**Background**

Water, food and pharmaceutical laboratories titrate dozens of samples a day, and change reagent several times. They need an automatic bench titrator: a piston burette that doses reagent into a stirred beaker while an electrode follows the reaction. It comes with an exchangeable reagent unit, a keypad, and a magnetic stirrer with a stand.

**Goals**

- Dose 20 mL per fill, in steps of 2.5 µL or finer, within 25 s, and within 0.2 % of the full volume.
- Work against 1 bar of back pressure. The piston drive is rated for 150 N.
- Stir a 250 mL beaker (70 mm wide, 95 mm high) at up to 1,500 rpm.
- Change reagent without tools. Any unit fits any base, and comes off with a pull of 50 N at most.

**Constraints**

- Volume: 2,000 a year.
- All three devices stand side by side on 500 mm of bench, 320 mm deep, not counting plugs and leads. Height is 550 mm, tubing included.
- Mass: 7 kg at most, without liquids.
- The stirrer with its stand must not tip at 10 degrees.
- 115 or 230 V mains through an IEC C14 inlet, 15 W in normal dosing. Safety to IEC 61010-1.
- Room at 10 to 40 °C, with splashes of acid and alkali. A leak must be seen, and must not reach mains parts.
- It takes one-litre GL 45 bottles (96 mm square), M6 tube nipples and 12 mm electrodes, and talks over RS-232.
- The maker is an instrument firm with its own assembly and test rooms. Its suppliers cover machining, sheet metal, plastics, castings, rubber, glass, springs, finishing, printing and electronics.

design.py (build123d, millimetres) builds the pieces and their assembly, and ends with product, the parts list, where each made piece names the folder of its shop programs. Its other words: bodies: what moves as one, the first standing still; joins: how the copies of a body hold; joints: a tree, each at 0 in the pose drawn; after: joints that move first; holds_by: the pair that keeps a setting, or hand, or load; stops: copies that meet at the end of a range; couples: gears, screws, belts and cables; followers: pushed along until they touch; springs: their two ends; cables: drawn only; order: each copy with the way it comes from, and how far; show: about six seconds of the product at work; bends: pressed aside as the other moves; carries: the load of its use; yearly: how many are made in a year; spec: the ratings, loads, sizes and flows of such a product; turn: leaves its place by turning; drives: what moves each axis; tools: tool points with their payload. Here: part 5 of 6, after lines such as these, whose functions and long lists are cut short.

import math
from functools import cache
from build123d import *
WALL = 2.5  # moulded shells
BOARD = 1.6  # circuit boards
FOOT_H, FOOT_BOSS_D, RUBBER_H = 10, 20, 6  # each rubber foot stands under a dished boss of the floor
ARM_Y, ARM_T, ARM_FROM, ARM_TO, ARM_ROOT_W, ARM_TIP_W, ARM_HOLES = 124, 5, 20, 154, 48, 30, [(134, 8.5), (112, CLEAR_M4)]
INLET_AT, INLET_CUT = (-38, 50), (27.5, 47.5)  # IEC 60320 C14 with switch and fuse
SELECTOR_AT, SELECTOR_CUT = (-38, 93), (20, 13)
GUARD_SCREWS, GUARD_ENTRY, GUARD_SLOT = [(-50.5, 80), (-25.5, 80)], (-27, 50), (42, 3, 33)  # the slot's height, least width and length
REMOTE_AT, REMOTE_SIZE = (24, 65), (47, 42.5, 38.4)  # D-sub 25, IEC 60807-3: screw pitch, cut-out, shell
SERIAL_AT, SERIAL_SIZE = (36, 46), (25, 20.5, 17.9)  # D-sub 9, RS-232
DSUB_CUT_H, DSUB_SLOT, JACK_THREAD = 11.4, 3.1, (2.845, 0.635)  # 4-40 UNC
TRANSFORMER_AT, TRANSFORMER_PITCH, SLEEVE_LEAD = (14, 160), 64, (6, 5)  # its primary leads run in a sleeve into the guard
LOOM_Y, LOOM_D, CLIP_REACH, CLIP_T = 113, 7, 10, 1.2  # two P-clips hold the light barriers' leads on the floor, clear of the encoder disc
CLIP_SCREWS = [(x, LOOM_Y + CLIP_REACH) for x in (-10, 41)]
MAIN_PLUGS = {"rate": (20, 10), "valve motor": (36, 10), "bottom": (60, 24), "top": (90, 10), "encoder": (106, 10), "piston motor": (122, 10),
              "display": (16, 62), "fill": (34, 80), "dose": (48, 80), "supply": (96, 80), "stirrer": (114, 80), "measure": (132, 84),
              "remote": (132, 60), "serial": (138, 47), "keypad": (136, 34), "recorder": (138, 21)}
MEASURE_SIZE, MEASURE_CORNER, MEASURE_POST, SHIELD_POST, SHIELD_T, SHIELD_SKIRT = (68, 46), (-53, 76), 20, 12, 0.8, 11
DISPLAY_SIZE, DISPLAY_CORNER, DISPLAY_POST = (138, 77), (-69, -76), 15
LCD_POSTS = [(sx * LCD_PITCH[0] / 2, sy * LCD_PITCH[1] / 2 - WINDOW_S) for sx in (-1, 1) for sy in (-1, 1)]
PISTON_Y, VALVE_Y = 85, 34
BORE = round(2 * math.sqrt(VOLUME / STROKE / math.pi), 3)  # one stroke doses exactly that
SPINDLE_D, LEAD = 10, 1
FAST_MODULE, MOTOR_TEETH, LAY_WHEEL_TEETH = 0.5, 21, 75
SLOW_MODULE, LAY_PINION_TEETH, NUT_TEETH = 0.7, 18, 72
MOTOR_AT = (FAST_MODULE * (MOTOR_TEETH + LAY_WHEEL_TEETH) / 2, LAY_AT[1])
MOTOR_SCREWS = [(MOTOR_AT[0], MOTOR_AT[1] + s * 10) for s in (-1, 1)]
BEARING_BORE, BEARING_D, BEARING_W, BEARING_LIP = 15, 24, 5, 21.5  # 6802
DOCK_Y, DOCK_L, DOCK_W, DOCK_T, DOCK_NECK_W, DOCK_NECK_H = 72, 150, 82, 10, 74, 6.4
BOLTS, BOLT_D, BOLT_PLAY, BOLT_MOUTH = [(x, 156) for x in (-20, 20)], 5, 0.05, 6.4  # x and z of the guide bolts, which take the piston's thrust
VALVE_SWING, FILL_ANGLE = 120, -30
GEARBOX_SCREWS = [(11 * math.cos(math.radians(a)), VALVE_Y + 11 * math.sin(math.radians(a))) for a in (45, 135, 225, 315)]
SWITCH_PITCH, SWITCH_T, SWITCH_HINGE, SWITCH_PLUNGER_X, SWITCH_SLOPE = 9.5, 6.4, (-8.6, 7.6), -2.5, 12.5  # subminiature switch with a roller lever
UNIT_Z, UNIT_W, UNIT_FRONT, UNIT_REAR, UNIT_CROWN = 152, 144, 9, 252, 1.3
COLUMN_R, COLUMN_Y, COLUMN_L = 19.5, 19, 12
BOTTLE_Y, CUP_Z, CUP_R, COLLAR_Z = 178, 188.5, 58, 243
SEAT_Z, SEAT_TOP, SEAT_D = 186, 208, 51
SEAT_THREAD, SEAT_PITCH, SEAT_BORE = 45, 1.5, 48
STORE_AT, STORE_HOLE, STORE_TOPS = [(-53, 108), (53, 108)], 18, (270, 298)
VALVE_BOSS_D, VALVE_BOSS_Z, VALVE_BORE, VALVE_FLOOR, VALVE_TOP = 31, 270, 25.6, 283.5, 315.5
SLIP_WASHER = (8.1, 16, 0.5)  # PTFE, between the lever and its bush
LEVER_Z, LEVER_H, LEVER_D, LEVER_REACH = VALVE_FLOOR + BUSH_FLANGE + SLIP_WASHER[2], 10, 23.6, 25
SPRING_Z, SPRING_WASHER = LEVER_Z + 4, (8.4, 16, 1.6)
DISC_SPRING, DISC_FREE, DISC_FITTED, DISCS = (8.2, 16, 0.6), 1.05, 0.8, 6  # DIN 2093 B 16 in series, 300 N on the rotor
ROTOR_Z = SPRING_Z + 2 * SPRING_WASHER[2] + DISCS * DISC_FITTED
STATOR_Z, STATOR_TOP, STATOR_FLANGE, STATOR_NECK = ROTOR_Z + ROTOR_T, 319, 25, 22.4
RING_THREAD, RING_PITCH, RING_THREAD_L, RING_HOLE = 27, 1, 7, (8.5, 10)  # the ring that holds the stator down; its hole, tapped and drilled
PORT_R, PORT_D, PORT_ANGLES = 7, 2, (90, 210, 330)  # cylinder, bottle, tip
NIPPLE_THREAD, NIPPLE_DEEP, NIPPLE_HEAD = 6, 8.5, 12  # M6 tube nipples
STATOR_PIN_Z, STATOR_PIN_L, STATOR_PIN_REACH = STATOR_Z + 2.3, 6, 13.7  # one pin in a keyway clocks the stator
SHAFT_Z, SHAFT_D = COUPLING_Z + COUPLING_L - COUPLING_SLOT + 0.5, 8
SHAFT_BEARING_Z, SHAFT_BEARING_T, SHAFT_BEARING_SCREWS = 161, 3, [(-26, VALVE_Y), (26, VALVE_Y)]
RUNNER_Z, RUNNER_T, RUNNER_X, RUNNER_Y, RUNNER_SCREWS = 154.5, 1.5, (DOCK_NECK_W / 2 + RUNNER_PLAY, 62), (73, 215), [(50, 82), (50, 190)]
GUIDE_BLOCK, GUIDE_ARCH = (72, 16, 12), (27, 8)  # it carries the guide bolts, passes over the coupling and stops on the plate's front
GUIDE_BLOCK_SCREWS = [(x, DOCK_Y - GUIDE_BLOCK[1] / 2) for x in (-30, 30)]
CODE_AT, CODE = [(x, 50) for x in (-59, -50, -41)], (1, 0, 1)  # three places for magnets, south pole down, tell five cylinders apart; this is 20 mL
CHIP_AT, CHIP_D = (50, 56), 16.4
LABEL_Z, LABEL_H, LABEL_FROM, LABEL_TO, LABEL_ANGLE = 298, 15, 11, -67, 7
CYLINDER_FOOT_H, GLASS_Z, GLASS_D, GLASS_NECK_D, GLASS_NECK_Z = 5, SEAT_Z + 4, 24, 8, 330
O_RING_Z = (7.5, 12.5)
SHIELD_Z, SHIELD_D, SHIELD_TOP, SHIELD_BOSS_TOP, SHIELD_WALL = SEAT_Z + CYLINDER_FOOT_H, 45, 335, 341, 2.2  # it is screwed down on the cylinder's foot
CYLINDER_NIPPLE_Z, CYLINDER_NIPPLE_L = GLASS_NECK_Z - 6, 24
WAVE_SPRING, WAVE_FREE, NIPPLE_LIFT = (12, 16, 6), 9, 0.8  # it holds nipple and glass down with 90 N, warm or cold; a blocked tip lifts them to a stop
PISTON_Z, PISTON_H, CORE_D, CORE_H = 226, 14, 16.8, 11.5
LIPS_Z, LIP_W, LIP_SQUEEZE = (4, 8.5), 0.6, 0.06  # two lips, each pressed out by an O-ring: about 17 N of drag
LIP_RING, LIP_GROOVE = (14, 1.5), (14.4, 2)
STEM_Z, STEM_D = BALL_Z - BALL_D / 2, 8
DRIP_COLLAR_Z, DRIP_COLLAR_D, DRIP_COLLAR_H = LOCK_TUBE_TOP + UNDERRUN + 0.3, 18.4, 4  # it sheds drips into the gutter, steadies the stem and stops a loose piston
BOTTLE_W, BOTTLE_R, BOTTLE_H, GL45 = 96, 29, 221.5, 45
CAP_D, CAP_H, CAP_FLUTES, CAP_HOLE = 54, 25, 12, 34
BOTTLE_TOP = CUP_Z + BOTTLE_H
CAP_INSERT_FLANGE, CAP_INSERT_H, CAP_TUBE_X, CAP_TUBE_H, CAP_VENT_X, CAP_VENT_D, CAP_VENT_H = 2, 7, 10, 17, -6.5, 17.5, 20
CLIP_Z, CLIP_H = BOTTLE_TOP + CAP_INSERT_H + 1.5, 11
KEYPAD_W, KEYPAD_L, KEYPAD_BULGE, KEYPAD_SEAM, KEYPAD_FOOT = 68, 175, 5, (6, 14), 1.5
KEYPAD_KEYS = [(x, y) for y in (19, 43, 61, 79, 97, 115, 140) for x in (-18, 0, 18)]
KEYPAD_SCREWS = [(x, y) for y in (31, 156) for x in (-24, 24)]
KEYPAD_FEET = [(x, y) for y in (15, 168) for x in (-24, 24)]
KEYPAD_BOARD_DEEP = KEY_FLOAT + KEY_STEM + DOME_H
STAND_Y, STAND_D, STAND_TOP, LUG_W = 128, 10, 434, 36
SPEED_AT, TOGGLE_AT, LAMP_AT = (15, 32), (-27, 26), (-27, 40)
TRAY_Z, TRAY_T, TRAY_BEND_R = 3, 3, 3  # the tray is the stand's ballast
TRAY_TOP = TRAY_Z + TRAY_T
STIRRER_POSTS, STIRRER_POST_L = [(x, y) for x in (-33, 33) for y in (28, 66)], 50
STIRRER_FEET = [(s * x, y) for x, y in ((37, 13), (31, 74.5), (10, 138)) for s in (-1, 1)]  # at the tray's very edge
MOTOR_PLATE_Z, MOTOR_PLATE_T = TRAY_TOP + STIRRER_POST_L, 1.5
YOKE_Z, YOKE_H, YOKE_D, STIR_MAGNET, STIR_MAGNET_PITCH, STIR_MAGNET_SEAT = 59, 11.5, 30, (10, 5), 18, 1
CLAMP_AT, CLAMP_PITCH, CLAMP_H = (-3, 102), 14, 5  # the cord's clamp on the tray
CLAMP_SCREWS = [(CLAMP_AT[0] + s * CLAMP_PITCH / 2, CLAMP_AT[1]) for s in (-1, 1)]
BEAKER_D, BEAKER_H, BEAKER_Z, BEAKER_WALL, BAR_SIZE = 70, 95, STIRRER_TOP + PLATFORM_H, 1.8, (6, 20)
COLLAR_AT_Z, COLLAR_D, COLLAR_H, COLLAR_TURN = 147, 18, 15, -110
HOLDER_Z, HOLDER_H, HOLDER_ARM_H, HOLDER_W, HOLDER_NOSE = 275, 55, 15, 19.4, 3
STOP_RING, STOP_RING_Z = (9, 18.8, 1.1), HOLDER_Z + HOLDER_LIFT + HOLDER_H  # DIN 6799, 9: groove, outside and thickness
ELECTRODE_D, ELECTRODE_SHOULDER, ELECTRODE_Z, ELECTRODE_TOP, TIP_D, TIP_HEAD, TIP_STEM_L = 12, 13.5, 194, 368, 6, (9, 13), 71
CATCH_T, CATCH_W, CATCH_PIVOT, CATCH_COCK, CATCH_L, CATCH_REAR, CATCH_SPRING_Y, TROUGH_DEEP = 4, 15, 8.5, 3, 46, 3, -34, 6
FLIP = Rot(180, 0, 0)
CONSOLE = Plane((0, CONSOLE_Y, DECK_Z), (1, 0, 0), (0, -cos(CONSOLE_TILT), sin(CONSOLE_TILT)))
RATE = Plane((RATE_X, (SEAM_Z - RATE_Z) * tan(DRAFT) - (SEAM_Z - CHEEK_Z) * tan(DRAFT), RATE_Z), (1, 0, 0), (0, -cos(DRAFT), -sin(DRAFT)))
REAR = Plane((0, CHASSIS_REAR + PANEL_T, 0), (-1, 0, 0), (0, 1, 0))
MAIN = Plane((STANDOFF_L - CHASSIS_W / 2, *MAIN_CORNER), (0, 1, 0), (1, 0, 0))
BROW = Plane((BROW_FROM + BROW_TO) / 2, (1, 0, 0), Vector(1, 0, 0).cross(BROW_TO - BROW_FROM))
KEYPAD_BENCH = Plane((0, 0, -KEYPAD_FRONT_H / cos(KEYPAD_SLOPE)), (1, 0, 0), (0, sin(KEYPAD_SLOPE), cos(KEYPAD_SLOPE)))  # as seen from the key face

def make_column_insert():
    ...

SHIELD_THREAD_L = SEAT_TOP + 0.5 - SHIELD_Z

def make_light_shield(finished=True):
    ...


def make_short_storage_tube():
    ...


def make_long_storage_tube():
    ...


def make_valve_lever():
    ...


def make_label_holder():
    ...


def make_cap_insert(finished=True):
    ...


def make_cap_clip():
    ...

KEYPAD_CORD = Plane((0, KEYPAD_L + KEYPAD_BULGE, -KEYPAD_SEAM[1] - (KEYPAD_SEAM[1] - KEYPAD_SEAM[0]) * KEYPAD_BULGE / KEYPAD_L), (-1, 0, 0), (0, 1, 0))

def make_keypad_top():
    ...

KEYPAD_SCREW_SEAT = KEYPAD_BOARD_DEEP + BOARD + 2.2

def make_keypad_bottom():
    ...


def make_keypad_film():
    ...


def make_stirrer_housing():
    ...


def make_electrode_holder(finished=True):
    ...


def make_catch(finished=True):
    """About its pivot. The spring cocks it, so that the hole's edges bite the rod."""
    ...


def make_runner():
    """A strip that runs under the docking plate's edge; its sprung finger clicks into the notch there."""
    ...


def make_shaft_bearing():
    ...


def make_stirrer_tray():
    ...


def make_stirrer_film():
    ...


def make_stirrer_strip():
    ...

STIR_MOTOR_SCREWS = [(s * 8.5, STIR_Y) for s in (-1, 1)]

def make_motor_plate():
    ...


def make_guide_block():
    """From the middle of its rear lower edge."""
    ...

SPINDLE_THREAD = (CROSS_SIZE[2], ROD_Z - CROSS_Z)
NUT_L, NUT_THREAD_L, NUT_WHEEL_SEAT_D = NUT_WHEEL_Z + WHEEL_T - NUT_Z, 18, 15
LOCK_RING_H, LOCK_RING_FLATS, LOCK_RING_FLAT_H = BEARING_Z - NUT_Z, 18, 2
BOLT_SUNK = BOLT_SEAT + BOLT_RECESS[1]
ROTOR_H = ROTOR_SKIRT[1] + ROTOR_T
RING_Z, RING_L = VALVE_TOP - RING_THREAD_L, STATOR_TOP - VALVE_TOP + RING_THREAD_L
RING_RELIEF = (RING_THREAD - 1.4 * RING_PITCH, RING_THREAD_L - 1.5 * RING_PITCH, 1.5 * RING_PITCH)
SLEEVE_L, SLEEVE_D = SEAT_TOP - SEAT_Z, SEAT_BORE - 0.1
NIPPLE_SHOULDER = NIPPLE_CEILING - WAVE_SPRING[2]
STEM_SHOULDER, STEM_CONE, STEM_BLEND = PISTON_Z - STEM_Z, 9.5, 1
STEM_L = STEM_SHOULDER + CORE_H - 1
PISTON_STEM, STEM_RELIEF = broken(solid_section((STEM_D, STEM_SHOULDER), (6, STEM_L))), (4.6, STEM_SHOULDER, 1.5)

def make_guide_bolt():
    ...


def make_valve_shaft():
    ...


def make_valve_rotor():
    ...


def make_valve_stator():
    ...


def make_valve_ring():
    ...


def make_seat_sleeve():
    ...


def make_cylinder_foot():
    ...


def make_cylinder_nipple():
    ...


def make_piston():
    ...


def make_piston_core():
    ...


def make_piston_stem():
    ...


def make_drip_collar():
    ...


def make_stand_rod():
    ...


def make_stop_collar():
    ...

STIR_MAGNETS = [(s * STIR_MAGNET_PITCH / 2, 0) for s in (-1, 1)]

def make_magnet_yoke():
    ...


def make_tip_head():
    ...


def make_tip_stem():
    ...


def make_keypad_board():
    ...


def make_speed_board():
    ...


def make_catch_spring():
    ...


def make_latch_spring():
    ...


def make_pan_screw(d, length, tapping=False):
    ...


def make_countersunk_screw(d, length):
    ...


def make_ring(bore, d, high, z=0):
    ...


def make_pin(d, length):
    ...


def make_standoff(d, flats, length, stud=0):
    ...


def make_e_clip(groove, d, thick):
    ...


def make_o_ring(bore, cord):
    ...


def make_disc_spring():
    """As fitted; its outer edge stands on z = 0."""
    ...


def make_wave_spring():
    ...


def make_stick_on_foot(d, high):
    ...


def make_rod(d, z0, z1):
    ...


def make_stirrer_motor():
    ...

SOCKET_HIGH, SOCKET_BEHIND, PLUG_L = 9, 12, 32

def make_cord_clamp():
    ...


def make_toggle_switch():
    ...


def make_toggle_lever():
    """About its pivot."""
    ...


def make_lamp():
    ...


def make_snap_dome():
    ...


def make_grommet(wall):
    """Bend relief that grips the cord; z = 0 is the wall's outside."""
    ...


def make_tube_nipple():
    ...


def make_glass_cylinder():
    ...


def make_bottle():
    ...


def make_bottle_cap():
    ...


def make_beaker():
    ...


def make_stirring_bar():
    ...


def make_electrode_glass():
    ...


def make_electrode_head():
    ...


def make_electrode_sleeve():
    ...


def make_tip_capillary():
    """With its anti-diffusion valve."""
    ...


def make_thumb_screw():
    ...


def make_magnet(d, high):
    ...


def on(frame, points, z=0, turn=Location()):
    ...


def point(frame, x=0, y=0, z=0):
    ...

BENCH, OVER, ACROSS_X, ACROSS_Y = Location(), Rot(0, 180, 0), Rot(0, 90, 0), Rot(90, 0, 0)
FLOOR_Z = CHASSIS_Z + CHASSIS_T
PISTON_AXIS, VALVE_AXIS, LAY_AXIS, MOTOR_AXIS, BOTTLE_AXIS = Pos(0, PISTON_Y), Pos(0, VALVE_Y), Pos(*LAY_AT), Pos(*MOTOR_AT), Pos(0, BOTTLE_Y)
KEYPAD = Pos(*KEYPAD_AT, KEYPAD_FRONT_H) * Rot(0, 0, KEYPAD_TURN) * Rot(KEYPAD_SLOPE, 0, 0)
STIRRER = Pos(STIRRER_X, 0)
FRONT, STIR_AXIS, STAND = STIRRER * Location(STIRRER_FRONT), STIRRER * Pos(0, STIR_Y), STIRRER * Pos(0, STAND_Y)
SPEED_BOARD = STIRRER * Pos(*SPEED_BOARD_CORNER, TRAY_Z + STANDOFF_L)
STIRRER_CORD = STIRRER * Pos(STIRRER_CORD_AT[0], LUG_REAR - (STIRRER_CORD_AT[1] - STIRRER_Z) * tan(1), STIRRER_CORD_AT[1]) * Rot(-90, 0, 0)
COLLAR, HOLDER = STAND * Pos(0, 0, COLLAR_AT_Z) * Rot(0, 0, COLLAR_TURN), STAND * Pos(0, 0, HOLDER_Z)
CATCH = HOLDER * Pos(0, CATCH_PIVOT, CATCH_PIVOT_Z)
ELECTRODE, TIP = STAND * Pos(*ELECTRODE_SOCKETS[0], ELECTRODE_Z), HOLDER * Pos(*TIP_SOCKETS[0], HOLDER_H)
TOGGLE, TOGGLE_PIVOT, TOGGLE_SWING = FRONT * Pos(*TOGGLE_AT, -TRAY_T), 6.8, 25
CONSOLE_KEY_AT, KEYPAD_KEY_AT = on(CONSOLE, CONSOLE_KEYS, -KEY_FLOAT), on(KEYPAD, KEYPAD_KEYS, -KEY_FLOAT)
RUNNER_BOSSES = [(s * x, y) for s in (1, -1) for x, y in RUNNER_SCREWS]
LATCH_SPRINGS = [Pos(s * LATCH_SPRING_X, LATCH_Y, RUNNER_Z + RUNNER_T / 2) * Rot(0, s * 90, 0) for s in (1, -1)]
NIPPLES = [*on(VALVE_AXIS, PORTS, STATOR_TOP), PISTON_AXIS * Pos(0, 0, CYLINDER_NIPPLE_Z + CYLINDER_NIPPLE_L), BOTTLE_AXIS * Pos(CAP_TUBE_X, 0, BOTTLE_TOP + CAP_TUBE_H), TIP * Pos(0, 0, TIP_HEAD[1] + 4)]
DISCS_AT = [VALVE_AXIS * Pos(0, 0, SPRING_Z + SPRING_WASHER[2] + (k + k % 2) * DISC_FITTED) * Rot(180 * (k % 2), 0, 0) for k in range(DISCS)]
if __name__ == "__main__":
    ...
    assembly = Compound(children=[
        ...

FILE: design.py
        Pos(0, COLUMN_Y - COLUMN_R, UNIT_Z) * make_column_insert(),  # Column insert-1
        *[at * make_runner() for at in (Pos(0, 0, RUNNER_Z), Pos(0, 0, RUNNER_Z + RUNNER_T) * OVER)],  # Runner
        *[at * make_latch_spring() for at in LATCH_SPRINGS],  # Latch spring
        *[at * make_ring(3, 4, 4, -4) for at in on(BENCH, RUNNER_BOSSES, RUNNER_Z + RUNNER_T, FLIP) + on(STIRRER, STIRRER_POSTS, MOTOR_PLATE_Z + MOTOR_PLATE_T, FLIP)],  # Threaded insert
        *[at * make_pan_screw(3, 6) for at in on(BENCH, RUNNER_BOSSES, RUNNER_Z, FLIP)],  # Runner screw
        *[at * make_ring(4, 5, 8, -8) for at in on(BENCH, GUIDE_BLOCK_SCREWS, UNIT_Z + GUIDE_BLOCK[2], FLIP)],  # Guide block insert
        Pos(0, DOCK_Y, UNIT_Z) * make_guide_block(),  # Guide block-1
        *[Pos(x, DOCK_Y - BOLT_SUNK, z) * Rot(-90, 0, 0) * make_guide_bolt() for x, z in BOLTS],  # Guide bolt
        *[at * make_countersunk_screw(4, 20) for at in on(BENCH, GUIDE_BLOCK_SCREWS, UNIT_Z, FLIP)],  # Guide block screw
        *[Pos(*at, UNIT_Z + 1) * make_magnet(6, 3) for at, fitted in zip(CODE_AT, CODE) if fitted],  # Code magnet
        Pos(*CHIP_AT, UNIT_Z + 1) * make_magnet(CHIP_D, 5.9),  # Data chip-1
        VALVE_AXIS * Pos(0, 0, SHAFT_BEARING_Z) * make_shaft_bearing(),  # Shaft bearing-1
        *[at * make_pan_screw(2.9, 9.5, True) for at in on(BENCH, SHAFT_BEARING_SCREWS, SHAFT_BEARING_Z, FLIP)],  # Shaft bearing screw
        VALVE_AXIS * Pos(0, 0, SHAFT_Z) * make_valve_shaft(),  # Valve shaft-1
        VALVE_AXIS * Pos(0, 0, LEVER_Z - SLIP_WASHER[2]) * make_ring(*SLIP_WASHER),  # Slip washer-1
        VALVE_AXIS * Pos(0, 0, LEVER_Z) * Rot(0, 0, FILL_ANGLE) * make_valve_lever(),  # Valve lever-1
        *[VALVE_AXIS * Pos(0, 0, z) * make_ring(*SPRING_WASHER) for z in (SPRING_Z, ROTOR_Z - SPRING_WASHER[2])],  # Thrust washer
        *[at * make_disc_spring() for at in DISCS_AT],  # Disc spring
        VALVE_AXIS * Pos(0, 0, STATOR_Z - ROTOR_H) * make_valve_rotor(),  # Valve rotor-1
        VALVE_AXIS * Pos(0, 0, STATOR_Z) * make_valve_stator(),  # Valve stator-1
        VALVE_AXIS * Pos(0, STATOR_PIN_L - STATOR_PIN_REACH, STATOR_PIN_Z) * ACROSS_Y * make_pin(2, STATOR_PIN_L),  # Stator pin-1
        VALVE_AXIS * Pos(0, 0, RING_Z) * make_valve_ring(),  # Valve ring-1
        VALVE_AXIS * Pos(0, 0, LABEL_Z) * Rot(0, 0, LABEL_ANGLE) * make_label_holder(),  # Label holder-1
        PISTON_AXIS * Pos(0, 0, SEAT_Z) * make_seat_sleeve(),  # Seat sleeve-1
        PISTON_AXIS * Pos(0, 0, SEAT_Z) * make_cylinder_foot(),  # Cylinder foot-1
        *[PISTON_AXIS * Pos(0, 0, SEAT_Z + z) * make_o_ring(GLASS_D, 2) for z in O_RING_Z],  # O-ring
        PISTON_AXIS * Pos(0, 0, GLASS_Z) * make_glass_cylinder(),  # Glass cylinder-1
        PISTON_AXIS * Pos(0, 0, CYLINDER_NIPPLE_Z) * make_cylinder_nipple(),  # Cylinder nipple-1
        PISTON_AXIS * Pos(0, 0, CYLINDER_NIPPLE_Z + NIPPLE_SHOULDER) * make_wave_spring(),  # Wave spring-1
        PISTON_AXIS * Pos(0, 0, SHIELD_Z) * make_light_shield(),  # Light shield-1
        PISTON_AXIS * Pos(0, 0, PISTON_Z) * make_piston(),  # Piston-1
        PISTON_AXIS * Pos(0, 0, PISTON_Z) * make_piston_core(),  # Piston core-1
        *[PISTON_AXIS * Pos(0, 0, PISTON_Z + z) * make_o_ring(*LIP_RING) for z in LIPS_Z],  # Lip ring
        PISTON_AXIS * Pos(0, 0, STEM_Z) * make_piston_stem(),  # Piston stem-1
        PISTON_AXIS * Pos(0, 0, DRIP_COLLAR_Z) * make_drip_collar(),  # Drip collar-1
        Pos(*STORE_AT[0], RUNNER_Z + RUNNER_T) * make_short_storage_tube(),  # Short storage tube-1
        Pos(*STORE_AT[1], RUNNER_Z + RUNNER_T) * make_long_storage_tube(),  # Long storage tube-1
        BOTTLE_AXIS * Pos(0, 0, CUP_Z) * make_bottle(),  # Bottle-1
        BOTTLE_AXIS * Pos(0, 0, BOTTLE_TOP) * make_cap_insert(),  # Cap insert-1
        BOTTLE_AXIS * Pos(0, 0, BOTTLE_TOP + CAP_INSERT_FLANGE + WALL - CAP_H) * make_bottle_cap(),  # Bottle cap-1
        BOTTLE_AXIS * Pos(CAP_VENT_X, 0, CLIP_Z + CLIP_H / 2) * make_cap_clip(),  # Cap clip-1
        BOTTLE_AXIS * Pos(CAP_TUBE_X, 0, CUP_Z + 7) * make_ring(PORT_D, 3, BOTTLE_H + CAP_INSERT_H - 7),  # Suction tube-1
        *[at * make_tube_nipple() for at in NIPPLES],  # Tube nipple

        KEYPAD * make_keypad_top(),  # Keypad top-1
        KEYPAD * make_keypad_bottom(),  # Keypad bottom-1
        KEYPAD * make_keypad_film(),  # Keypad film-1
        KEYPAD * Pos(0, 0, -KEYPAD_BOARD_DEEP - BOARD) * make_keypad_board(),  # Keypad board-1
        *[at * make_snap_dome() for at in on(KEYPAD, KEYPAD_KEYS, -KEYPAD_BOARD_DEEP)],  # Snap dome
        *[at * make_pan_screw(2.2, 9.5, True) for at in on(KEYPAD, KEYPAD_SCREWS, -KEYPAD_SCREW_SEAT, FLIP)],  # Keypad screw
        *[at * make_stick_on_foot(8, KEYPAD_FOOT) for at in on(KEYPAD * Location(KEYPAD_BENCH), KEYPAD_FEET, KEYPAD_FOOT)],  # Keypad foot
        KEYPAD * Location(KEYPAD_CORD) * make_grommet(2),  # Keypad grommet-1

        STIRRER * make_stirrer_housing(),  # Stirrer housing-1
        STIRRER * make_stirrer_tray(),  # Stirrer tray-1
        FRONT * make_stirrer_film(),  # Stirrer film-1
        STIRRER * Location(BROW) * make_stirrer_strip(),  # Stirrer strip-1
        *[at * make_stick_on_foot(10, TRAY_Z) for at in on(STIRRER, STIRRER_FEET, TRAY_Z)],  # Stirrer foot
        *[at * make_standoff(3, 5.5, STIRRER_POST_L, 6) for at in on(STIRRER, STIRRER_POSTS, MOTOR_PLATE_Z, FLIP)],  # Stirrer post
        *[at * make_pan_screw(3, 10) for at in on(STIRRER, STIRRER_POSTS, TRAY_Z, FLIP)],  # Tray screw
        STIRRER * Pos(0, 0, MOTOR_PLATE_Z) * make_motor_plate(),  # Motor plate-1
        STIR_AXIS * Pos(0, 0, MOTOR_PLATE_Z) * make_stirrer_motor(),  # Stirrer motor-1
        STIR_AXIS * Pos(0, 0, MOTOR_PLATE_Z) * make_rod(2, -11, 12),  # Stirrer motor shaft-1
        *[at * make_pan_screw(2, 4) for at in on(STIRRER, STIR_MOTOR_SCREWS, MOTOR_PLATE_Z + MOTOR_PLATE_T)],  # Stirrer motor screw
        STIR_AXIS * Pos(0, 0, YOKE_Z) * make_magnet_yoke(),  # Magnet yoke-1
        *[at * make_magnet(*STIR_MAGNET) for at in on(STIR_AXIS, STIR_MAGNETS, YOKE_Z + YOKE_H - STIR_MAGNET_SEAT)],  # Stirrer magnet
        SPEED_BOARD * make_speed_board(),  # Speed board-1
        TOGGLE * make_toggle_switch(),  # Toggle switch-1
        TOGGLE * Pos(0, 0, TOGGLE_PIVOT) * Rot(-TOGGLE_SWING / 2, 0, 0) * make_toggle_lever(),  # Toggle lever-1
        FRONT * Pos(*LAMP_AT, -TRAY_T - 1) * make_lamp(),  # Stirrer lamp-1
        STIRRER_CORD * make_grommet(WALL),  # Stirrer grommet-1
        STIRRER * Pos(*CLAMP_AT, TRAY_TOP) * make_cord_clamp(),  # Cord clamp-1
        *[at * make_pan_screw(3, 10) for at in on(STIRRER, CLAMP_SCREWS, TRAY_TOP + CLAMP_H)],  # Clamp screw
        STAND * Pos(0, 0, TRAY_Z) * make_rod(6, 0, 12),  # Stand stud-1
        STAND * Pos(0, 0, TRAY_TOP) * make_stand_rod(),  # Stand rod-1
        COLLAR * make_stop_collar(),  # Stop collar-1
        COLLAR * Pos(STAND_D / 2 + 8, 0, COLLAR_H / 2) * ACROSS_X * make_thumb_screw(),  # Thumb screw-1
        STAND * Pos(0, 0, STOP_RING_Z) * Rot(0, 0, -90) * make_e_clip(*STOP_RING),  # Stop ring-1
        HOLDER * make_electrode_holder(),  # Electrode holder-1
        CATCH * Rot(-CATCH_COCK, 0, 0) * make_catch(),  # Catch-1
        CATCH * Pos(-10, 0, 0) * ACROSS_X * make_pin(2, 20),  # Catch pin-1
        HOLDER * Pos(0, CATCH_SPRING_Y, HOLDER_H - TROUGH_DEEP) * make_catch_spring(),  # Catch spring-1
        ELECTRODE * make_electrode_glass(),  # Electrode glass-1
        ELECTRODE * make_electrode_head(),  # Electrode head-1
        ELECTRODE * make_electrode_sleeve(),  # Electrode sleeve-1
        TIP * make_tip_head(),  # Tip head-1
        TIP * Pos(0, 0, -TIP_STEM_L) * make_tip_stem(),  # Tip stem-1
        TIP * Pos(0, 0, ELECTRODE_Z - HOLDER_Z - HOLDER_H) * make_tip_capillary(),  # Tip capillary-1
        STIR_AXIS * Pos(0, 0, BEAKER_Z) * make_beaker(),  # Beaker-1
        STIR_AXIS * Pos(0, 0, BEAKER_Z + BEAKER_WALL + BAR_SIZE[0] / 2) * make_stirring_bar(),  # Stirring bar-1
    ])


# The product

WHITE, TEAL, CREAM = "#e9e9e4 plastic", "#1b8583 plastic", "#d9d3bf plastic"

STAINLESS, ALUMINIUM, GALVANISED, ACETAL = "stainless steel 303", "aluminium 6061-T6", "galvanised steel DX51D", "acetal (POM)"
GEAR_MOTOR, PISTON_MOTOR = "planetary gear motor 28 x 71, 100 : 1, 12 V, 0.6 N m at 40 rpm", "brushed DC motor 28 x 46, shaft at both ends, 12 V, 3600 rpm, 15 mN m at 0.75 A"
STIRRER_MOTOR, MICROSWITCH = "flat brushed DC motor 24 x 12, 9 V, 2200 rpm, 1.5 mN m", "microswitch 20 x 10 x 6.4 with roller lever and solder tags, gold contacts for 1 to 100 mA at 5 to 30 V"
POTENTIOMETER, TOGGLE_SWITCH = "rotary potentiometer 16 mm, 10k linear, D shaft 15, M7", "miniature toggle switch, M6 bush, on-off, 3 A"
TACT_SWITCH, TRIMMER, PH_ELECTRODE = "tactile switch 6 x 6 x 10.5, 2.6 N", "potentiometer Piher PT10 LV, 10k, with plug-in thumbwheel 14 mm", "combined pH glass electrode 12 mm with plug head"
GAIN = {"nut": -360 / LEAD, "lay": -NUT_TEETH / LAY_PINION_TEETH, "rotor": -LAY_WHEEL_TEETH / MOTOR_TEETH}
X, Y, Z, MINUS_X, MINUS_Y, MINUS_Z = (1, 0, 0), (0, 1, 0), (0, 0, 1), (-1, 0, 0), (0, -1, 0), (0, 0, -1)
CONSOLE_OUT, CONSOLE_IN, KEYPAD_UP, KEYPAD_DOWN = tuple(CONSOLE.z_dir), tuple(-CONSOLE.z_dir), tuple(Plane(KEYPAD).z_dir), tuple(-Plane(KEYPAD).z_dir)
RATE_OUT, RATE_IN = tuple(RATE.z_dir), tuple(-RATE.z_dir)


def made(name, material, finish, folder=None, **more):
    return {name: {"folder": folder or name.lower().replace(" ", "_"), "material": material, "finish": finish, **more}}


def bought(what, material, finish, grams, **more):
    return {"bought": what, "material": material, "finish": finish, "grams": grams, **more}


def thread(male, d, pitch, z0, z1, places=((0, 0),)):
    return [{"male": male, "d": d, "pitch": pitch, "from": [x, y, z0], "to": [x, y, z1]} for x, y in places]


def hex_post(d, flats, length, stud=0, pitch=0.5):
    name = f"brass spacer M{d} x {length} with a {stud} mm stud" if stud else f"brass spacer M{d} x {length}, tapped through"
    threads = thread(False, d, pitch, length, max(length - 3 * d, 1) if stud else 0) + (thread(True, d, pitch, 0, -stud) if stud else [])
    return bought(f"{name}, hexagon {flats}", "brass", "nickel", round(0.006 * flats ** 2 * length, 1), threads=threads)


def panel_nut(d, pitch, flats):
    return bought(f"thin panel nut M{d}x{pitch}, hexagon {flats}, 2 thick, brass", "brass", "nickel", round(0.013 * (flats ** 2 - 0.9 * d ** 2), 1), threads=thread(False, d, pitch, 0, 2))


def each(name, first, last=None):
    """Copies 1 to first, or first to last."""
    return [f"{name}-{k}" for k in (range(first, last + 1) if last else range(1, first + 1))]


def joined(copies, to, how):
    return [[copy, to, how] for copy in copies]


def put(copies, way, travel):
    return {"put": [copies] if isinstance(copies, str) else copies, "from": list(way), "travel": travel}


def start(copy):
    return {"put": [copy]}


def hinge(name, moves, frame, axis, on="frame", **more):
    return {"name": name, "type": "hinge", "on": on, "moves": moves, "at": point(frame), "axis": axis, **more}


def cable(d, finish, *way):
    """Through points of the frame, or through (body, point)."""
    stops = [p if isinstance(p[0], str) else ("frame", p) for p in way]
    at = [Vector(p) for body, p in stops]
    legs = [(b - a).normalized() for a, b in zip(at, at[1:])]
    return {"d": d, "finish": finish, "through": [[body, list(p), list((a + b).normalized())] for (body, _), p, a, b in zip(stops, at, legs[:1] + legs, legs + legs[-1:])]}


def leaves(frame, x, y, z, run=6):
    """The first two points of a lead that leaves a face square to it."""
    return [point(frame, x, y, z), point(frame, x, y, z + run)]


def arrives(frame, x, y, z, run=6):
    return leaves(frame, x, y, z, run)[::-1]


def harness(plug, d, *way):
    return cable(d, "grey plastic", *leaves(MAIN, *MAIN_PLUGS[plug], BOARD + PLUG_H, 3), *way)


def twin(board, plug, way, ends):
    """A red and a black wire, side by side from a plug's two poles to two terminals."""
    return [cable(1.3, colour, *leaves(board, plug[0] + s * 1.25, plug[1], BOARD + PLUG_H, 3), *[tuple(Vector(p) + s * Vector(0.4, 0.4, 0.4)) for p in way], *end)
            for s, colour, end in zip((-1, 1), ("red plastic", "black plastic"), ends)]


def motor_tags(axis, pitch, z):
    return [arrives(axis, 0, s * pitch, z, -2) for s in (-1, 1)]


def switch_tags(switch):
    return [arrives(switch * Pos(x, -9.3, SWITCH_T / 2) * ACROSS_Y, 0, 0, 0, 4) for x in (-8, 0.8)]


def tag(at, run=5):
    """The solder tag of a rear socket."""
    return arrives(REAR, *at, -SOCKET_BEHIND - 4, -run)


def inlet_tab(x, y, run=6):
    return leaves(REAR, INLET_AT[0] + x, INLET_AT[1] + y, -32, -run)


def selector_tag(x, y):
    return leaves(REAR, SELECTOR_AT[0] + x, SELECTOR_AT[1] + y, -18, -5)


def winding_tag(x, y):
    return arrives(BENCH, TRANSFORMER_AT[0] + x, TRANSFORMER_AT[1] + y, FLOOR_Z + 41)


def primary(u, z):
    """One of the transformer's three leads, where it leaves its sleeve."""
    return arrives(BENCH * Pos(u - GUARD_ENTRY[0], TRANSFORMER_AT[1] + 21 + SLEEVE_LEAD[1], GUARD_ENTRY[1] + z) * Rot(-90, 0, 0), 0, 0, 0, 2)


def loom(y, z):
    """Through both clips on the floor."""
    return [(x + along, LOOM_Y + y, FLOOR_Z + CLIP_T + LOOM_D / 2 + z) for x, _ in CLIP_SCREWS for along in (-8, -5, 5, 8)]


def nipple(k, body="frame"):
    return [(body, p) for p in leaves(NIPPLES[k], 0, 0, NIPPLE_HEAD - 1, 8)]


PLUG_H, TUBE = 7, "#86c9a6 plastic"
CONSOLE_KEY_COPIES = ["White key-1", "Red key-1", "Green key-1"]
KEYPAD_KEY_COPIES = ["Red key-2", "Grey key-1", "Green key-2", *each("Grey key", 2, 4), *each("White key", 2, 13), *each("Grey key", 5, 7)]
KEYS = [*zip(("dose key", "stop key", "start key"), CONSOLE_KEY_COPIES, CONSOLE_KEY_AT), *zip(each("keypad key", len(KEYPAD_KEYS)), KEYPAD_KEY_COPIES, KEYPAD_KEY_AT)]

product = {
    "name": "Titrator with exchange unit, keypad and magnetic stirrer",
    "yearly": 2000,
    "pieces": {
        **made("Housing", "PBT-GF30 V0", WHITE), **made("Console cover", "PBT-GF30 V0", WHITE),
        **made("Console film", "PC", TEAL), **made("Display window", "acrylic", "clear"),
        **made("White key", "ABS", WHITE, "key"), **made("Grey key", "ABS", "#a7a69b plastic", "key"),
        **made("Red key", "ABS", "#d9434e plastic", "key"), **made("Green key", "ABS", "#2fa566 plastic", "key"),
        **made("Rate knob", "ABS", "#b4b4ab plastic", "knob"), **made("Speed knob", "ABS", "#d8cfa6 plastic", "knob"), **made("Knob cap", "ABS", TEAL),
        **made("Chassis", GALVANISED, "zinc steel"), **made("Rear panel", GALVANISED, "zinc steel"), **made("Input shield", GALVANISED, "zinc steel"),
        **made("Stand arm", "aluminium 5052-H32", "#d8d8d4 paint"),
        **made("Drive head", ALUMINIUM, "aluminium"), **made("Foot plate", ALUMINIUM, "aluminium"), **made("Crosspiece", ALUMINIUM, "aluminium"),
        **made("Docking plate", ALUMINIUM, "aluminium"), **made("Guide block", ALUMINIUM, "aluminium"), **made("Deck post", "brass C360", "brass"), **made("Guide rod", STAINLESS, "stainless steel"),
        **made("Sensor bracket", GALVANISED, "zinc steel"), **made("Bearing retainer", GALVANISED, "zinc steel"),
        **made("Drip tray", "PP", "white plastic"), **made("Drain pipe", "PP", "white plastic"), **made("Mains guard", "PBT-GF30 V0", "black plastic"),
        **made("Nut strip", GALVANISED, "zinc steel"), **made("Guide bolt", STAINLESS, "stainless steel"), **made("Latch spring", "stainless steel 304", "stainless steel"),
        **made("Spindle", STAINLESS, "stainless steel", threads=thread(True, SPINDLE_D, LEAD, *SPINDLE_THREAD)),
        **made("Spindle nut", "phosphor bronze", "bronze", threads=thread(False, SPINDLE_D, LEAD, 0, NUT_THREAD_L) + thread(True, BEARING_BORE, 1, 0, LOCK_RING_H + 0.5)),
        **made("Lock ring", STAINLESS, "stainless steel", threads=thread(False, BEARING_BORE, 1, 0, LOCK_RING_H)),
        **made("Nut wheel", ACETAL, "white plastic"), **made("Lay wheel", ACETAL, "white plastic"), **made("Lay pin", STAINLESS, "stainless steel"),
        **made("Lay pinion", "brass C360", "brass"), **made("Motor pinion", "brass C360", "brass"), **made("Encoder hub", "brass C360", "brass"),
        **made("Encoder disc", "stainless steel 304", "stainless steel"), **made("Piston rod", STAINLESS, "stainless steel"), **made("Valve coupling", STAINLESS, "stainless steel"),
        **made("Processor board", "FR4", "green"), **made("Supply board", "FR4", "green"), **made("Measuring board", "FR4", "green"),
        **made("Display board", "FR4", "green"), **made("Keypad board", "FR4", "green"), **made("Speed board", "FR4", "green"),
        **made("Unit body", "PBT-GF30", WHITE, threads=thread(False, RING_THREAD, RING_PITCH, VALVE_TOP, VALVE_TOP - RING_HOLE[0], [(0, VALVE_Y)])),
        **made("Seat sleeve", "PVC", WHITE, threads=thread(False, SEAT_THREAD, SEAT_PITCH, 0, SLEEVE_L)),
        **made("Column insert", "ABS", TEAL), **made("Runner", "stainless spring steel 301", "stainless steel"), **made("Shaft bearing", ACETAL, "white plastic"),
        **made("Valve shaft", STAINLESS, "stainless steel"), **made("Valve lever", "ABS", "#17717f plastic"),
        **made("Valve rotor", "PTFE", "white plastic"), **made("Valve stator", "PPSU", "#ecebe6 plastic"),
        **made("Valve ring", ACETAL, "#ecebe6 plastic", threads=thread(True, RING_THREAD, RING_PITCH, 0, RING_RELIEF[1])), **made("Label holder", "PC", "#ddd6c8 clear plastic"),
        **made("Cylinder foot", ACETAL, "white plastic"), **made("Cylinder nipple", "PTFE", "white plastic"),
        **made("Light shield", "PC", "#25b383 clear plastic", threads=thread(True, SEAT_THREAD, SEAT_PITCH, 0, SHIELD_THREAD_L)),
        **made("Piston", "PTFE", "white plastic"), **made("Piston core", STAINLESS, "stainless steel", threads=thread(False, 6, 1, 0, CORE_H)),
        **made("Piston stem", STAINLESS, "stainless steel", threads=thread(True, 6, 1, STEM_SHOULDER + STEM_RELIEF[2], STEM_L)), **made("Drip collar", "PP", "white plastic"),
        **made("Short storage tube", "PP", "#e4e6e0 clear plastic"), **made("Long storage tube", "PP", "#e4e6e0 clear plastic"),
        **made("Cap insert", "PP", "#ecebe6 plastic"),
        **made("Cap clip", "PP", "#d3222e plastic"),
        **made("Keypad top", "ABS", "#cfd6d2 plastic"), **made("Keypad bottom", "ABS", "#14666b plastic"), **made("Keypad film", "PC", TEAL),
        **made("Stirrer housing", "PBT-GF30", WHITE), **made("Stirrer tray", GALVANISED, "zinc steel"), **made("Stirrer film", "PC", "#147a82 plastic"),
        **made("Stirrer strip", "PC", "#147a82 plastic"), **made("Motor plate", "aluminium 5052-H32", "aluminium"), **made("Magnet yoke", "free-cutting steel 11SMnPb30", "zinc steel"),
        **made("Stand rod", STAINLESS, "stainless steel"), **made("Stop collar", STAINLESS, "stainless steel"),
        **made("Electrode holder", "PP", CREAM), **made("Catch", ACETAL, "#d3222e plastic"), **made("Catch spring", "stainless steel 304", "stainless steel"),
        **made("Tip head", "PP", "#ecebe6 plastic"), **made("Tip stem", "PP", "#e6e2d6 plastic"),

        **{name: {"bought": what} for name, what in {
            "Foot screw": "ISO7045 M3x16", "Arm foot screw": "ISO10642 M4x8", "Guard screw": "TAPPING 2.9x9.5", "Clip screw": "ISO7045 M4x6", "Clamp screw": "ISO7045 M3x10", "Arm screw": "ISO10642 M4x16", "Chassis screw": "ISO7045 M4x6", "Board screw": "ISO7045 M3x6", "Panel screw": "ISO7045 M3x6",
            "Shield screw": "ISO7045 M3x6", "Lower guide screw": "ISO10642 M4x10", "Upper guide screw": "ISO7045 M4x16", "Retainer screw": "ISO7045 M3x10",
            "Motor screw": "ISO7045 M2.5x16", "Bracket screw": "ISO7045 M3x6", "Barrier screw": "ISO7045 M3x6", "Gearbox screw": "ISO10642 M3x8",
            "Coupling screw": "ISO4026 M3x5", "Switch screw": "ISO7045 M2x16", "Console screw": "ISO10642 M3x8", "Display screw": "ISO7045 M3x6",
            "LCD screw": "ISO7045 M2.5x6", "Deck screw": "ISO10642 M4x45", "Runner screw": "ISO7045 M3x6", "Shaft bearing screw": "TAPPING 2.9x9.5",
            "Keypad screw": "TAPPING 2.2x9.5", "Tray screw": "ISO7045 M3x10", "Stirrer motor screw": "ISO7045 M2x4", "Earth nut": "ISO4032 M4",
            "Clinch nut M3": "CLINCH M3", "Clinch nut M4": "CLINCH M4", "Clinch standoff": "STANDOFF M3x8", "Earth stud": "STUD M4x12", "Stand stud": "STUD M6x12",
            "Threaded insert": "INSERT M3x4", "Clip 6": "DIN6799 6", "Lay clip": "DIN6799 3.2", "Catch pin": "ISO2338 2x20",
            "Bearing outer ring": "BEARING 6802", "Bearing inner ring": "BEARING 6802", "O-ring": "ORING 24x2", "Lip ring": "ORING 14x1.5", "Stator pin": "ISO2338 2x6",
            "Guide block insert": "INSERT M4x8", "Guide block screw": "ISO10642 M4x20",
            "Code magnet": "MAGNET 6x3", "Stirrer magnet": "MAGNET 10x5", "Stirrer foot": "FOOT 10x3", "Keypad foot": "FOOT 8x1.5", "Stirrer lamp": "LED 3"}.items()},
        "Foot": bought("rubber foot 15 x 6 with a washer moulded in, screw hole M3, 5 kg", "rubber", "black rubber", 1),
        "Arm foot": bought("rubber foot 12 x 5 with an M4 nut moulded in, 5 kg", "rubber", "black rubber", 1, threads=thread(False, 4, 0.7, 0, ARM_T - FOOT_H)),
        "Cable clip": bought("P-clip for a 7 mm bundle, 10 wide, hole M4, nylon", "PA6", "white plastic", 0.6),
        "Cable tie": bought("cable tie 3.6 x 140, nylon", "PA6", "white plastic", 0.5, flexible=True),
        "Cord clamp": bought("cord clamp for a 4 mm cord, two holes M3, 14 apart, nylon", "PA6", "white plastic", 0.5),
        "Measuring post": hex_post(3, 5.5, MEASURE_POST), "Display post": hex_post(3, 5.5, DISPLAY_POST), "Shield post": hex_post(3, 5.5, SHIELD_POST, 6),
        "Stirrer post": hex_post(3, 5.5, STIRRER_POST_L, 6),
        "Jack post": bought("D-sub jack post 4-40 UNC, 5 high with a 5 mm stud, hexagon 4.75", "brass", "nickel", 0.7, threads=thread(False, *JACK_THREAD, 5, 1) + thread(True, *JACK_THREAD, 0, -5)),
        "Panel nut M6": panel_nut(6, 0.75, 8), "Panel nut M7": panel_nut(7, 0.75, 10), "Panel nut M9": panel_nut(9, 0.5, 11), "Panel nut M12": panel_nut(12, 1, 14), "Panel nut M16": panel_nut(16, 0.75, 19),
        "Outer shim": bought("shim ring 20 x 24 x 0.2, steel", "steel", "steel", 0.2), "Inner shim": bought("shim ring 15 x 18 x 0.15, steel", "steel", "steel", 0.1),
        "Disc spring": bought(f"disc spring DIN 2093 B, 16 x 8.2 x 0.6, stainless, {DISC_FREE} high when free, 300 N at {DISC_FITTED}", "stainless spring steel 301", "stainless steel", 0.7, flexible=True),
        "Thrust washer": bought("washer ISO 7089, M8, stainless A4", "stainless steel 316", "stainless steel", 1.9),
        "Slip washer": bought("thrust washer 8.1 x 16 x 0.5, glass-filled PTFE", "PTFE", "white plastic", 0.2),
        "Wave spring": bought(f"multi-turn wave spring with shim ends, 16 x 12, stainless 17-7 PH, {WAVE_FREE} high when free, 90 N at {WAVE_SPRING[2]}", "stainless spring steel 301", "stainless steel", 1.3),
        "Coupling seal": bought("flat sealing washer for a 16 mm shaft, 15.7 x 24 x 1, FKM", "rubber FKM", "black rubber", 0.5),
        "Sintered bush": bought("flanged sintered bush 8 x 12 x 12/8, flange 16 x 2", "sintered bronze", "bronze", 6),
        "Crosspiece pin": bought("spring pin ISO 8752 2.5 x 16, steel", "spring steel", "blackened steel", 0.4),
        "Rod pin": bought("slotted spring pin ISO 8752 2.5 x 12, stainless", "stainless steel", "stainless steel", 0.3),
        "Thumb screw": bought("knurled thumb screw M4 x 8, head 10", "stainless steel", "stainless steel", 4, threads=thread(True, 4, 0.7, 0, -8)),
        "Stop ring": bought("retaining ring DIN 6799, 9, stainless", "stainless spring steel 301", "stainless steel", 1.5),
        "Transformer": bought("safety isolating transformer to IEC 61558-2-6, EI 54 / 23, tapped 115 / 230 V to 15 V, 22 VA, with thermal fuse and sleeved primary leads", "steel and copper", "dark grey paint", 520),
        "Mains inlet": bought("IEC appliance inlet with switch and fuse T 315 mA, C14, 10 A, snap-in, 1.5 mm", "PA6", "black plastic", 24),
        "Voltage selector": bought("mains voltage selector slide switch 115 / 230 V, 3 A, snap-in", "PA6", "black plastic", 6),
        "Mains connector": bought("IEC C13 connector of a mains cord 3 x 0.75 mm2", "PVC", "#bdb9a8 plastic", 22),
        "Mains plug": bought("European mains plug CEE 7/7 on its cord 3 x 0.75 mm2", "PVC", "#bdb9a8 plastic", 40),
        "Earth terminal": bought("crimped ring lug M4 for 1 mm2", "copper", "tin", 0.7),
        "Toothed washer": bought("toothed lock washer DIN 6798 A 4.3", "spring steel", "zinc steel", 0.1),
        "Electrode socket": bought("coaxial panel socket for electrodes, core and screen insulated with PTFE, M12", "brass", "nickel", 9, threads=thread(True, 12, 1, 0, -SOCKET_BEHIND)),
        "Keypad socket": bought("round panel socket, 4 poles, 30 V 2 A, M16", "brass", "nickel", 14, threads=thread(True, 16, 0.75, 0, -SOCKET_BEHIND)),
        "Stirrer socket": bought("round panel socket, 2 poles, 30 V 2 A, M9", "brass", "nickel", 5, threads=thread(True, 9, 0.5, 0, -SOCKET_BEHIND)),
        "Banana socket": bought("insulated 4 mm panel socket, M6, 10 A, 30 V", "PA6", "black plastic", 1.2, threads=thread(True, 6, 0.75, 0, -SOCKET_BEHIND)),
        "Earth socket": bought("bare 4 mm bush, M6, earthed by the panel that it is screwed to", "brass", "nickel", 2.5, threads=thread(True, 6, 0.75, 0, -SOCKET_BEHIND)),
        "Remote socket": bought("D-sub 25 panel socket with 4-40 UNC nuts", "steel and PBT", "nickel", 12, threads=thread(False, *JACK_THREAD, 0, -4, [(s * REMOTE_SIZE[0] / 2, 0) for s in (-1, 1)])),
        "Serial socket": bought("D-sub 9 panel plug with 4-40 UNC nuts", "steel and PBT", "nickel", 7, threads=thread(False, *JACK_THREAD, 0, -4, [(s * SERIAL_SIZE[0] / 2, 0) for s in (-1, 1)])),
        "Electrode plug": bought("coaxial push-in plug for electrode leads, insulated with PTFE, 14 mm", "brass", "nickel", 12),
        "Keypad plug": bought("round push-in cable plug, 4 poles, keyed, 18 mm", "PA6", "#8d8d88 plastic", 11),
        "Stirrer plug": bought("round push-in cable plug, 2 poles, keyed, 11 mm", "PA6", "#8d8d88 plastic", 5),
        "Potentiometer": bought(POTENTIOMETER, "steel", "zinc steel", 6, threads=thread(True, 7, 0.75, 0, 7)), "Potentiometer shaft": bought(POTENTIOMETER, "aluminium", "aluminium", 1.2),
        "Piston motor": bought(PISTON_MOTOR, "steel", "zinc steel", 120, threads=thread(False, 2.5, 0.45, 0, -5, [(0, y - MOTOR_AT[1]) for x, y in MOTOR_SCREWS])),
        "Piston motor shaft": bought(PISTON_MOTOR, "steel", "steel", 4),
        "Valve motor": bought(GEAR_MOTOR, "steel and zinc", "steel", 171, threads=thread(False, 3, 0.5, 0, -5, [(x, y - VALVE_Y) for x, y in GEARBOX_SCREWS])),
        "Valve motor shaft": bought(GEAR_MOTOR, "steel C45", "steel", 5),
        "Stirrer motor": bought(STIRRER_MOTOR, "steel", "zinc steel", 21, threads=thread(False, 2, 0.4, 0, -5, [(x, 0) for x, y in STIR_MOTOR_SCREWS])),
        "Stirrer motor shaft": bought(STIRRER_MOTOR, "steel", "steel", 0.6),
        "Microswitch": bought(MICROSWITCH, "PBT", "black plastic", 1.6), "Microswitch lever": bought(MICROSWITCH, "stainless steel", "stainless steel", 0.3),
        "Toggle switch": bought(TOGGLE_SWITCH, "brass", "nickel", 3.5, threads=thread(True, 6, 0.75, 0, 9)), "Toggle lever": bought(TOGGLE_SWITCH, "brass", "black paint", 0.8),
        "Light barrier": bought("slotted light barrier, 3.4 mm slot, two lugs, with leads, 5 V", "PC", "black plastic", 1.5),
        "Code sensor": bought("unipolar Hall sensor in a flat case, with leads, 5 V, on at 8 to 12 mT, off at 6 to 10 mT", "ABS", "black plastic", 1.5),
        "Data chip": bought("memory button 16 mm in a steel can", "stainless steel", "stainless steel", 3),
        "LCD": bought("LCD module 2 x 24 characters, 118 x 36, LED backlight, 5 V, on four posts", "glass and FR4", "#b9c9c4 plastic", 48, threads=thread(False, 2.5, 0.45, 0, 6, LCD_POSTS)),
        "Key switch": bought(TACT_SWITCH, "PA6", "black plastic", 0.3), "Key switch plunger": bought(TACT_SWITCH, "PA6", "black plastic", 0.1),
        "Snap dome": bought("snap dome contact 8.4 mm, 2.6 N, self-adhesive", "stainless spring steel 301", "stainless steel", 0.04, flexible=True),
        "Contrast trimmer": bought(TRIMMER, "PA6", "black plastic", 0.6), "Contrast wheel": bought(TRIMMER, "PA6", "black plastic", 0.5),
        "Light pipe": bought("round light pipe 3 x 16", "PC", "clear", 0.1),
        "Keypad grommet": bought("bend relief for a 4 mm cord, 2 mm wall", "rubber", "#bdb9a8 rubber", 0.4),
        "Stirrer grommet": bought("bend relief for a 4 mm cord, 2.5 mm wall", "rubber", "grey rubber", 0.4),
        "Glass cylinder": bought(f"precision burette cylinder 20 mL, bore {BORE} within 0.01, borosilicate glass", "glass", "clear", 48),
        "Bottle": bought("square reagent bottle 1 L, GL 45, amber glass", "glass", "#5c2408 clear glass", 600, threads=thread(True, GL45, 4, 206, BOTTLE_H)),
        "Bottle cap": bought("GL 45 screw cap with 34 mm aperture, DIN 168", "PP", TEAL, 14, threads=thread(False, GL45, 4, 4.5, CAP_H - WALL)),
        "Suction tube": bought("FEP tube 3 x 2, cut to length", "FEP", "white plastic", 2),
        "Tube nipple": bought("M6 tube nipple on flared FEP tubing", "ETFE", "#ecebe6 plastic", 0.8, threads=thread(True, NIPPLE_THREAD, 1, 2 - NIPPLE_DEEP, 3)),
        "Tip capillary": bought("burette tip capillary with anti-diffusion valve", "FEP", "#e4e6e0 clear plastic", 0.4),
        "Electrode glass": bought(PH_ELECTRODE, "glass", "clear", 22), "Electrode head": bought(PH_ELECTRODE, "PP", "#126f70 plastic", 9),
        "Electrode sleeve": bought("SGJ 14 sleeve for a 12 mm electrode", "PP", "#e3dcc4 plastic", 1),
        "Beaker": bought("beaker 250 mL, low form", "glass", "clear", 100), "Stirring bar": bought("stirring bar 6 x 20, magnet in a PTFE coat", "alnico magnet", "white plastic", 2),
    },
    "bodies": {
        "frame": ["Housing-1"],  # with the exchange unit, which slides off forward when piston and stopcock stand at 0, and the stop collar as its thumb screw clamps it
        "piston": ["Crosspiece-1", *each("Sintered bush", 2), "Spindle-1", "Crosspiece pin-1", "Piston rod-1", "Rod pin-1", "Piston stem-1", "Drip collar-1", "Piston core-1", *each("Lip ring", 2), "Piston-1"],
        "nut": ["Spindle nut-1", "Lock ring-1", "Nut wheel-1", *each("Bearing inner ring", 2), "Inner shim-1"],
        "lay shaft": ["Lay pinion-1", "Lay wheel-1"],
        "rotor": ["Piston motor shaft-1", "Motor pinion-1", "Encoder hub-1", "Encoder disc-1"],
        "stopcock": ["Valve motor shaft-1", "Valve coupling-1", "Coupling screw-1", "Coupling seal-1", "Valve shaft-1", "Clip 6-3", "Valve lever-1", *each("Thrust washer", 2), *each("Disc spring", DISCS), "Valve rotor-1"],
        "fill lever": ["Microswitch lever-1"], "dose lever": ["Microswitch lever-2"],
        "stirrer rotor": ["Stirrer motor shaft-1", "Magnet yoke-1", *each("Stirrer magnet", 2), "Stirring bar-1"],  # the bar lies loose in the beaker and follows the magnets
        "holder": ["Electrode holder-1", "Catch pin-1", "Catch spring-1", "Electrode glass-1", "Electrode head-1", "Electrode sleeve-1", "Tip head-1", "Tip stem-1", "Tip capillary-1", "Tube nipple-6"],
        "catch": ["Catch-1"],
        "rate knob": ["Potentiometer shaft-1", "Rate knob-1", "Knob cap-1"], "speed knob": ["Potentiometer shaft-2", "Speed knob-1", "Knob cap-2"],
        "toggle": ["Toggle lever-1"], "contrast wheel": ["Contrast wheel-1"],
        **{name: [key, *each("Key switch plunger", 3)[k:k + 1]] for k, (name, key, at) in enumerate(KEYS)},  # a console key only rests on its plunger
    },
    "joins": [
        # The lock ring, the coupling's set screw and the piston stem also take threadlocker, which is not listed
        # Spindle, gears and guide bolts run in PTFE grease, the piston's flanks in paraffin grease
        *joined(each("Clinch nut M3", 8) + each("Clinch nut M4", 6) + each("Clinch standoff", 10), "Chassis-1", "press"),
        *joined(each("Clinch standoff", 11, 14) + each("Clinch nut M3", 15, 16) + ["Stand stud-1"], "Stirrer tray-1", "press"), *joined(each("Clinch nut M3", 9, 14), "Sensor bracket-1", "press"),
        *joined(["Mains inlet-1", "Voltage selector-1"], "Rear panel-1", "snap"), ["Earth stud-1", "Rear panel-1", "press"],
        ["Mains connector-1", "Mains inlet-1", "press"], *[[f"{name} plug-1", f"{name} socket-1", "press"] for name in ("Electrode", "Keypad", "Stirrer")],  # held by their sprung contacts
        ["Rate knob-1", "Potentiometer shaft-1", "press"], ["Speed knob-1", "Potentiometer shaft-2", "press"], ["Knob cap-1", "Rate knob-1", "glue"], ["Knob cap-2", "Speed knob-1", "glue"],
        ["Clip 6-1", "Guide rod-1", "snap"], ["Clip 6-2", "Guide rod-2", "snap"], ["Clip 6-3", "Valve shaft-1", "snap"], ["Lay clip-1", "Lay pin-1", "snap"], ["Stop ring-1", "Stand rod-1", "snap"],
        ["Lay pin-1", "Drive head-1", "press"], ["Nut wheel-1", "Spindle nut-1", "press"], ["Lay wheel-1", "Lay pinion-1", "press"],
        *joined(["Motor pinion-1", "Encoder hub-1"], "Piston motor shaft-1", "press"), ["Encoder disc-1", "Encoder hub-1", "glue"], ["Cable tie-1", "Piston motor-1", "tie"],
        *joined(each("Sintered bush", 2) + ["Crosspiece pin-1"], "Crosspiece-1", "press"), ["Rod pin-1", "Piston rod-1", "press"],
        *joined(["Console film-1", "Display window-1", *each("Code sensor", 3), *each("Light pipe", 2)], "Console cover-1", "glue"), ["Coupling seal-1", "Valve coupling-1", "press"],
        *joined(each("Key switch", 3) + ["Contrast trimmer-1"], "Display board-1", "solder"),
        *joined(["Sintered bush-3", "Label holder-1"], "Unit body-1", "press"), ["Stator pin-1", "Valve stator-1", "press"], *joined(each("Guide bolt", 2), "Guide block-1", "press"),
        *joined(each("Threaded insert", 4) + each("Guide block insert", 2), "Unit body-1", "press"), *joined(each("Threaded insert", 5, 8), "Stirrer housing-1", "press"),  # knurled and melted in
        *joined(each("Runner", 2), "Docking plate-1", "snap"),  # a detent with flanks of 30 degrees, which a pull of about 40 N undoes
        *joined(["Column insert-1", *each("Code magnet", sum(CODE)), "Data chip-1", "Seat sleeve-1"], "Unit body-1", "glue"),
        ["Cylinder nipple-1", "Glass cylinder-1", "press"], ["Piston-1", "Piston core-1", "snap"], ["Drip collar-1", "Piston stem-1", "press"],
        ["Short storage tube-1", "Runner-2", "rests"], ["Long storage tube-1", "Runner-1", "rests"], ["Bottle-1", "Unit body-1", "rests"], ["Drip tray-1", "Docking plate-1", "rests"],
        *joined(["Cap clip-1", "Suction tube-1"], "Cap insert-1", "press"),
        ["Keypad film-1", "Keypad top-1", "glue"], *joined(each("Snap dome", 21), "Keypad board-1", "glue"), *joined(each("Keypad foot", 4), "Keypad bottom-1", "glue"),
        *joined(["Stirrer film-1", "Stirrer lamp-1", *each("Stirrer foot", 6)], "Stirrer tray-1", "glue"), ["Stirrer strip-1", "Stirrer housing-1", "glue"],
        ["Magnet yoke-1", "Stirrer motor shaft-1", "glue"], *joined(each("Stirrer magnet", 2), "Magnet yoke-1", "glue"), ["Beaker-1", "Stirrer housing-1", "rests"],
        ["Stirring bar-1", "Stirrer magnet-1", "magnet"],  # both magnets pull it, through the housing's top and the beaker's floor
        *joined(["Catch pin-1", "Catch spring-1"], "Electrode holder-1", "press"), *joined(["Electrode head-1", "Tip head-1"], "Electrode holder-1", "rests"), ["Electrode sleeve-1", "Electrode glass-1", "press"],
        ["Tip capillary-1", "Tip stem-1", "press"], ["Tip head-1", "Tip stem-1", "weld"],  # ultrasonic
    ],
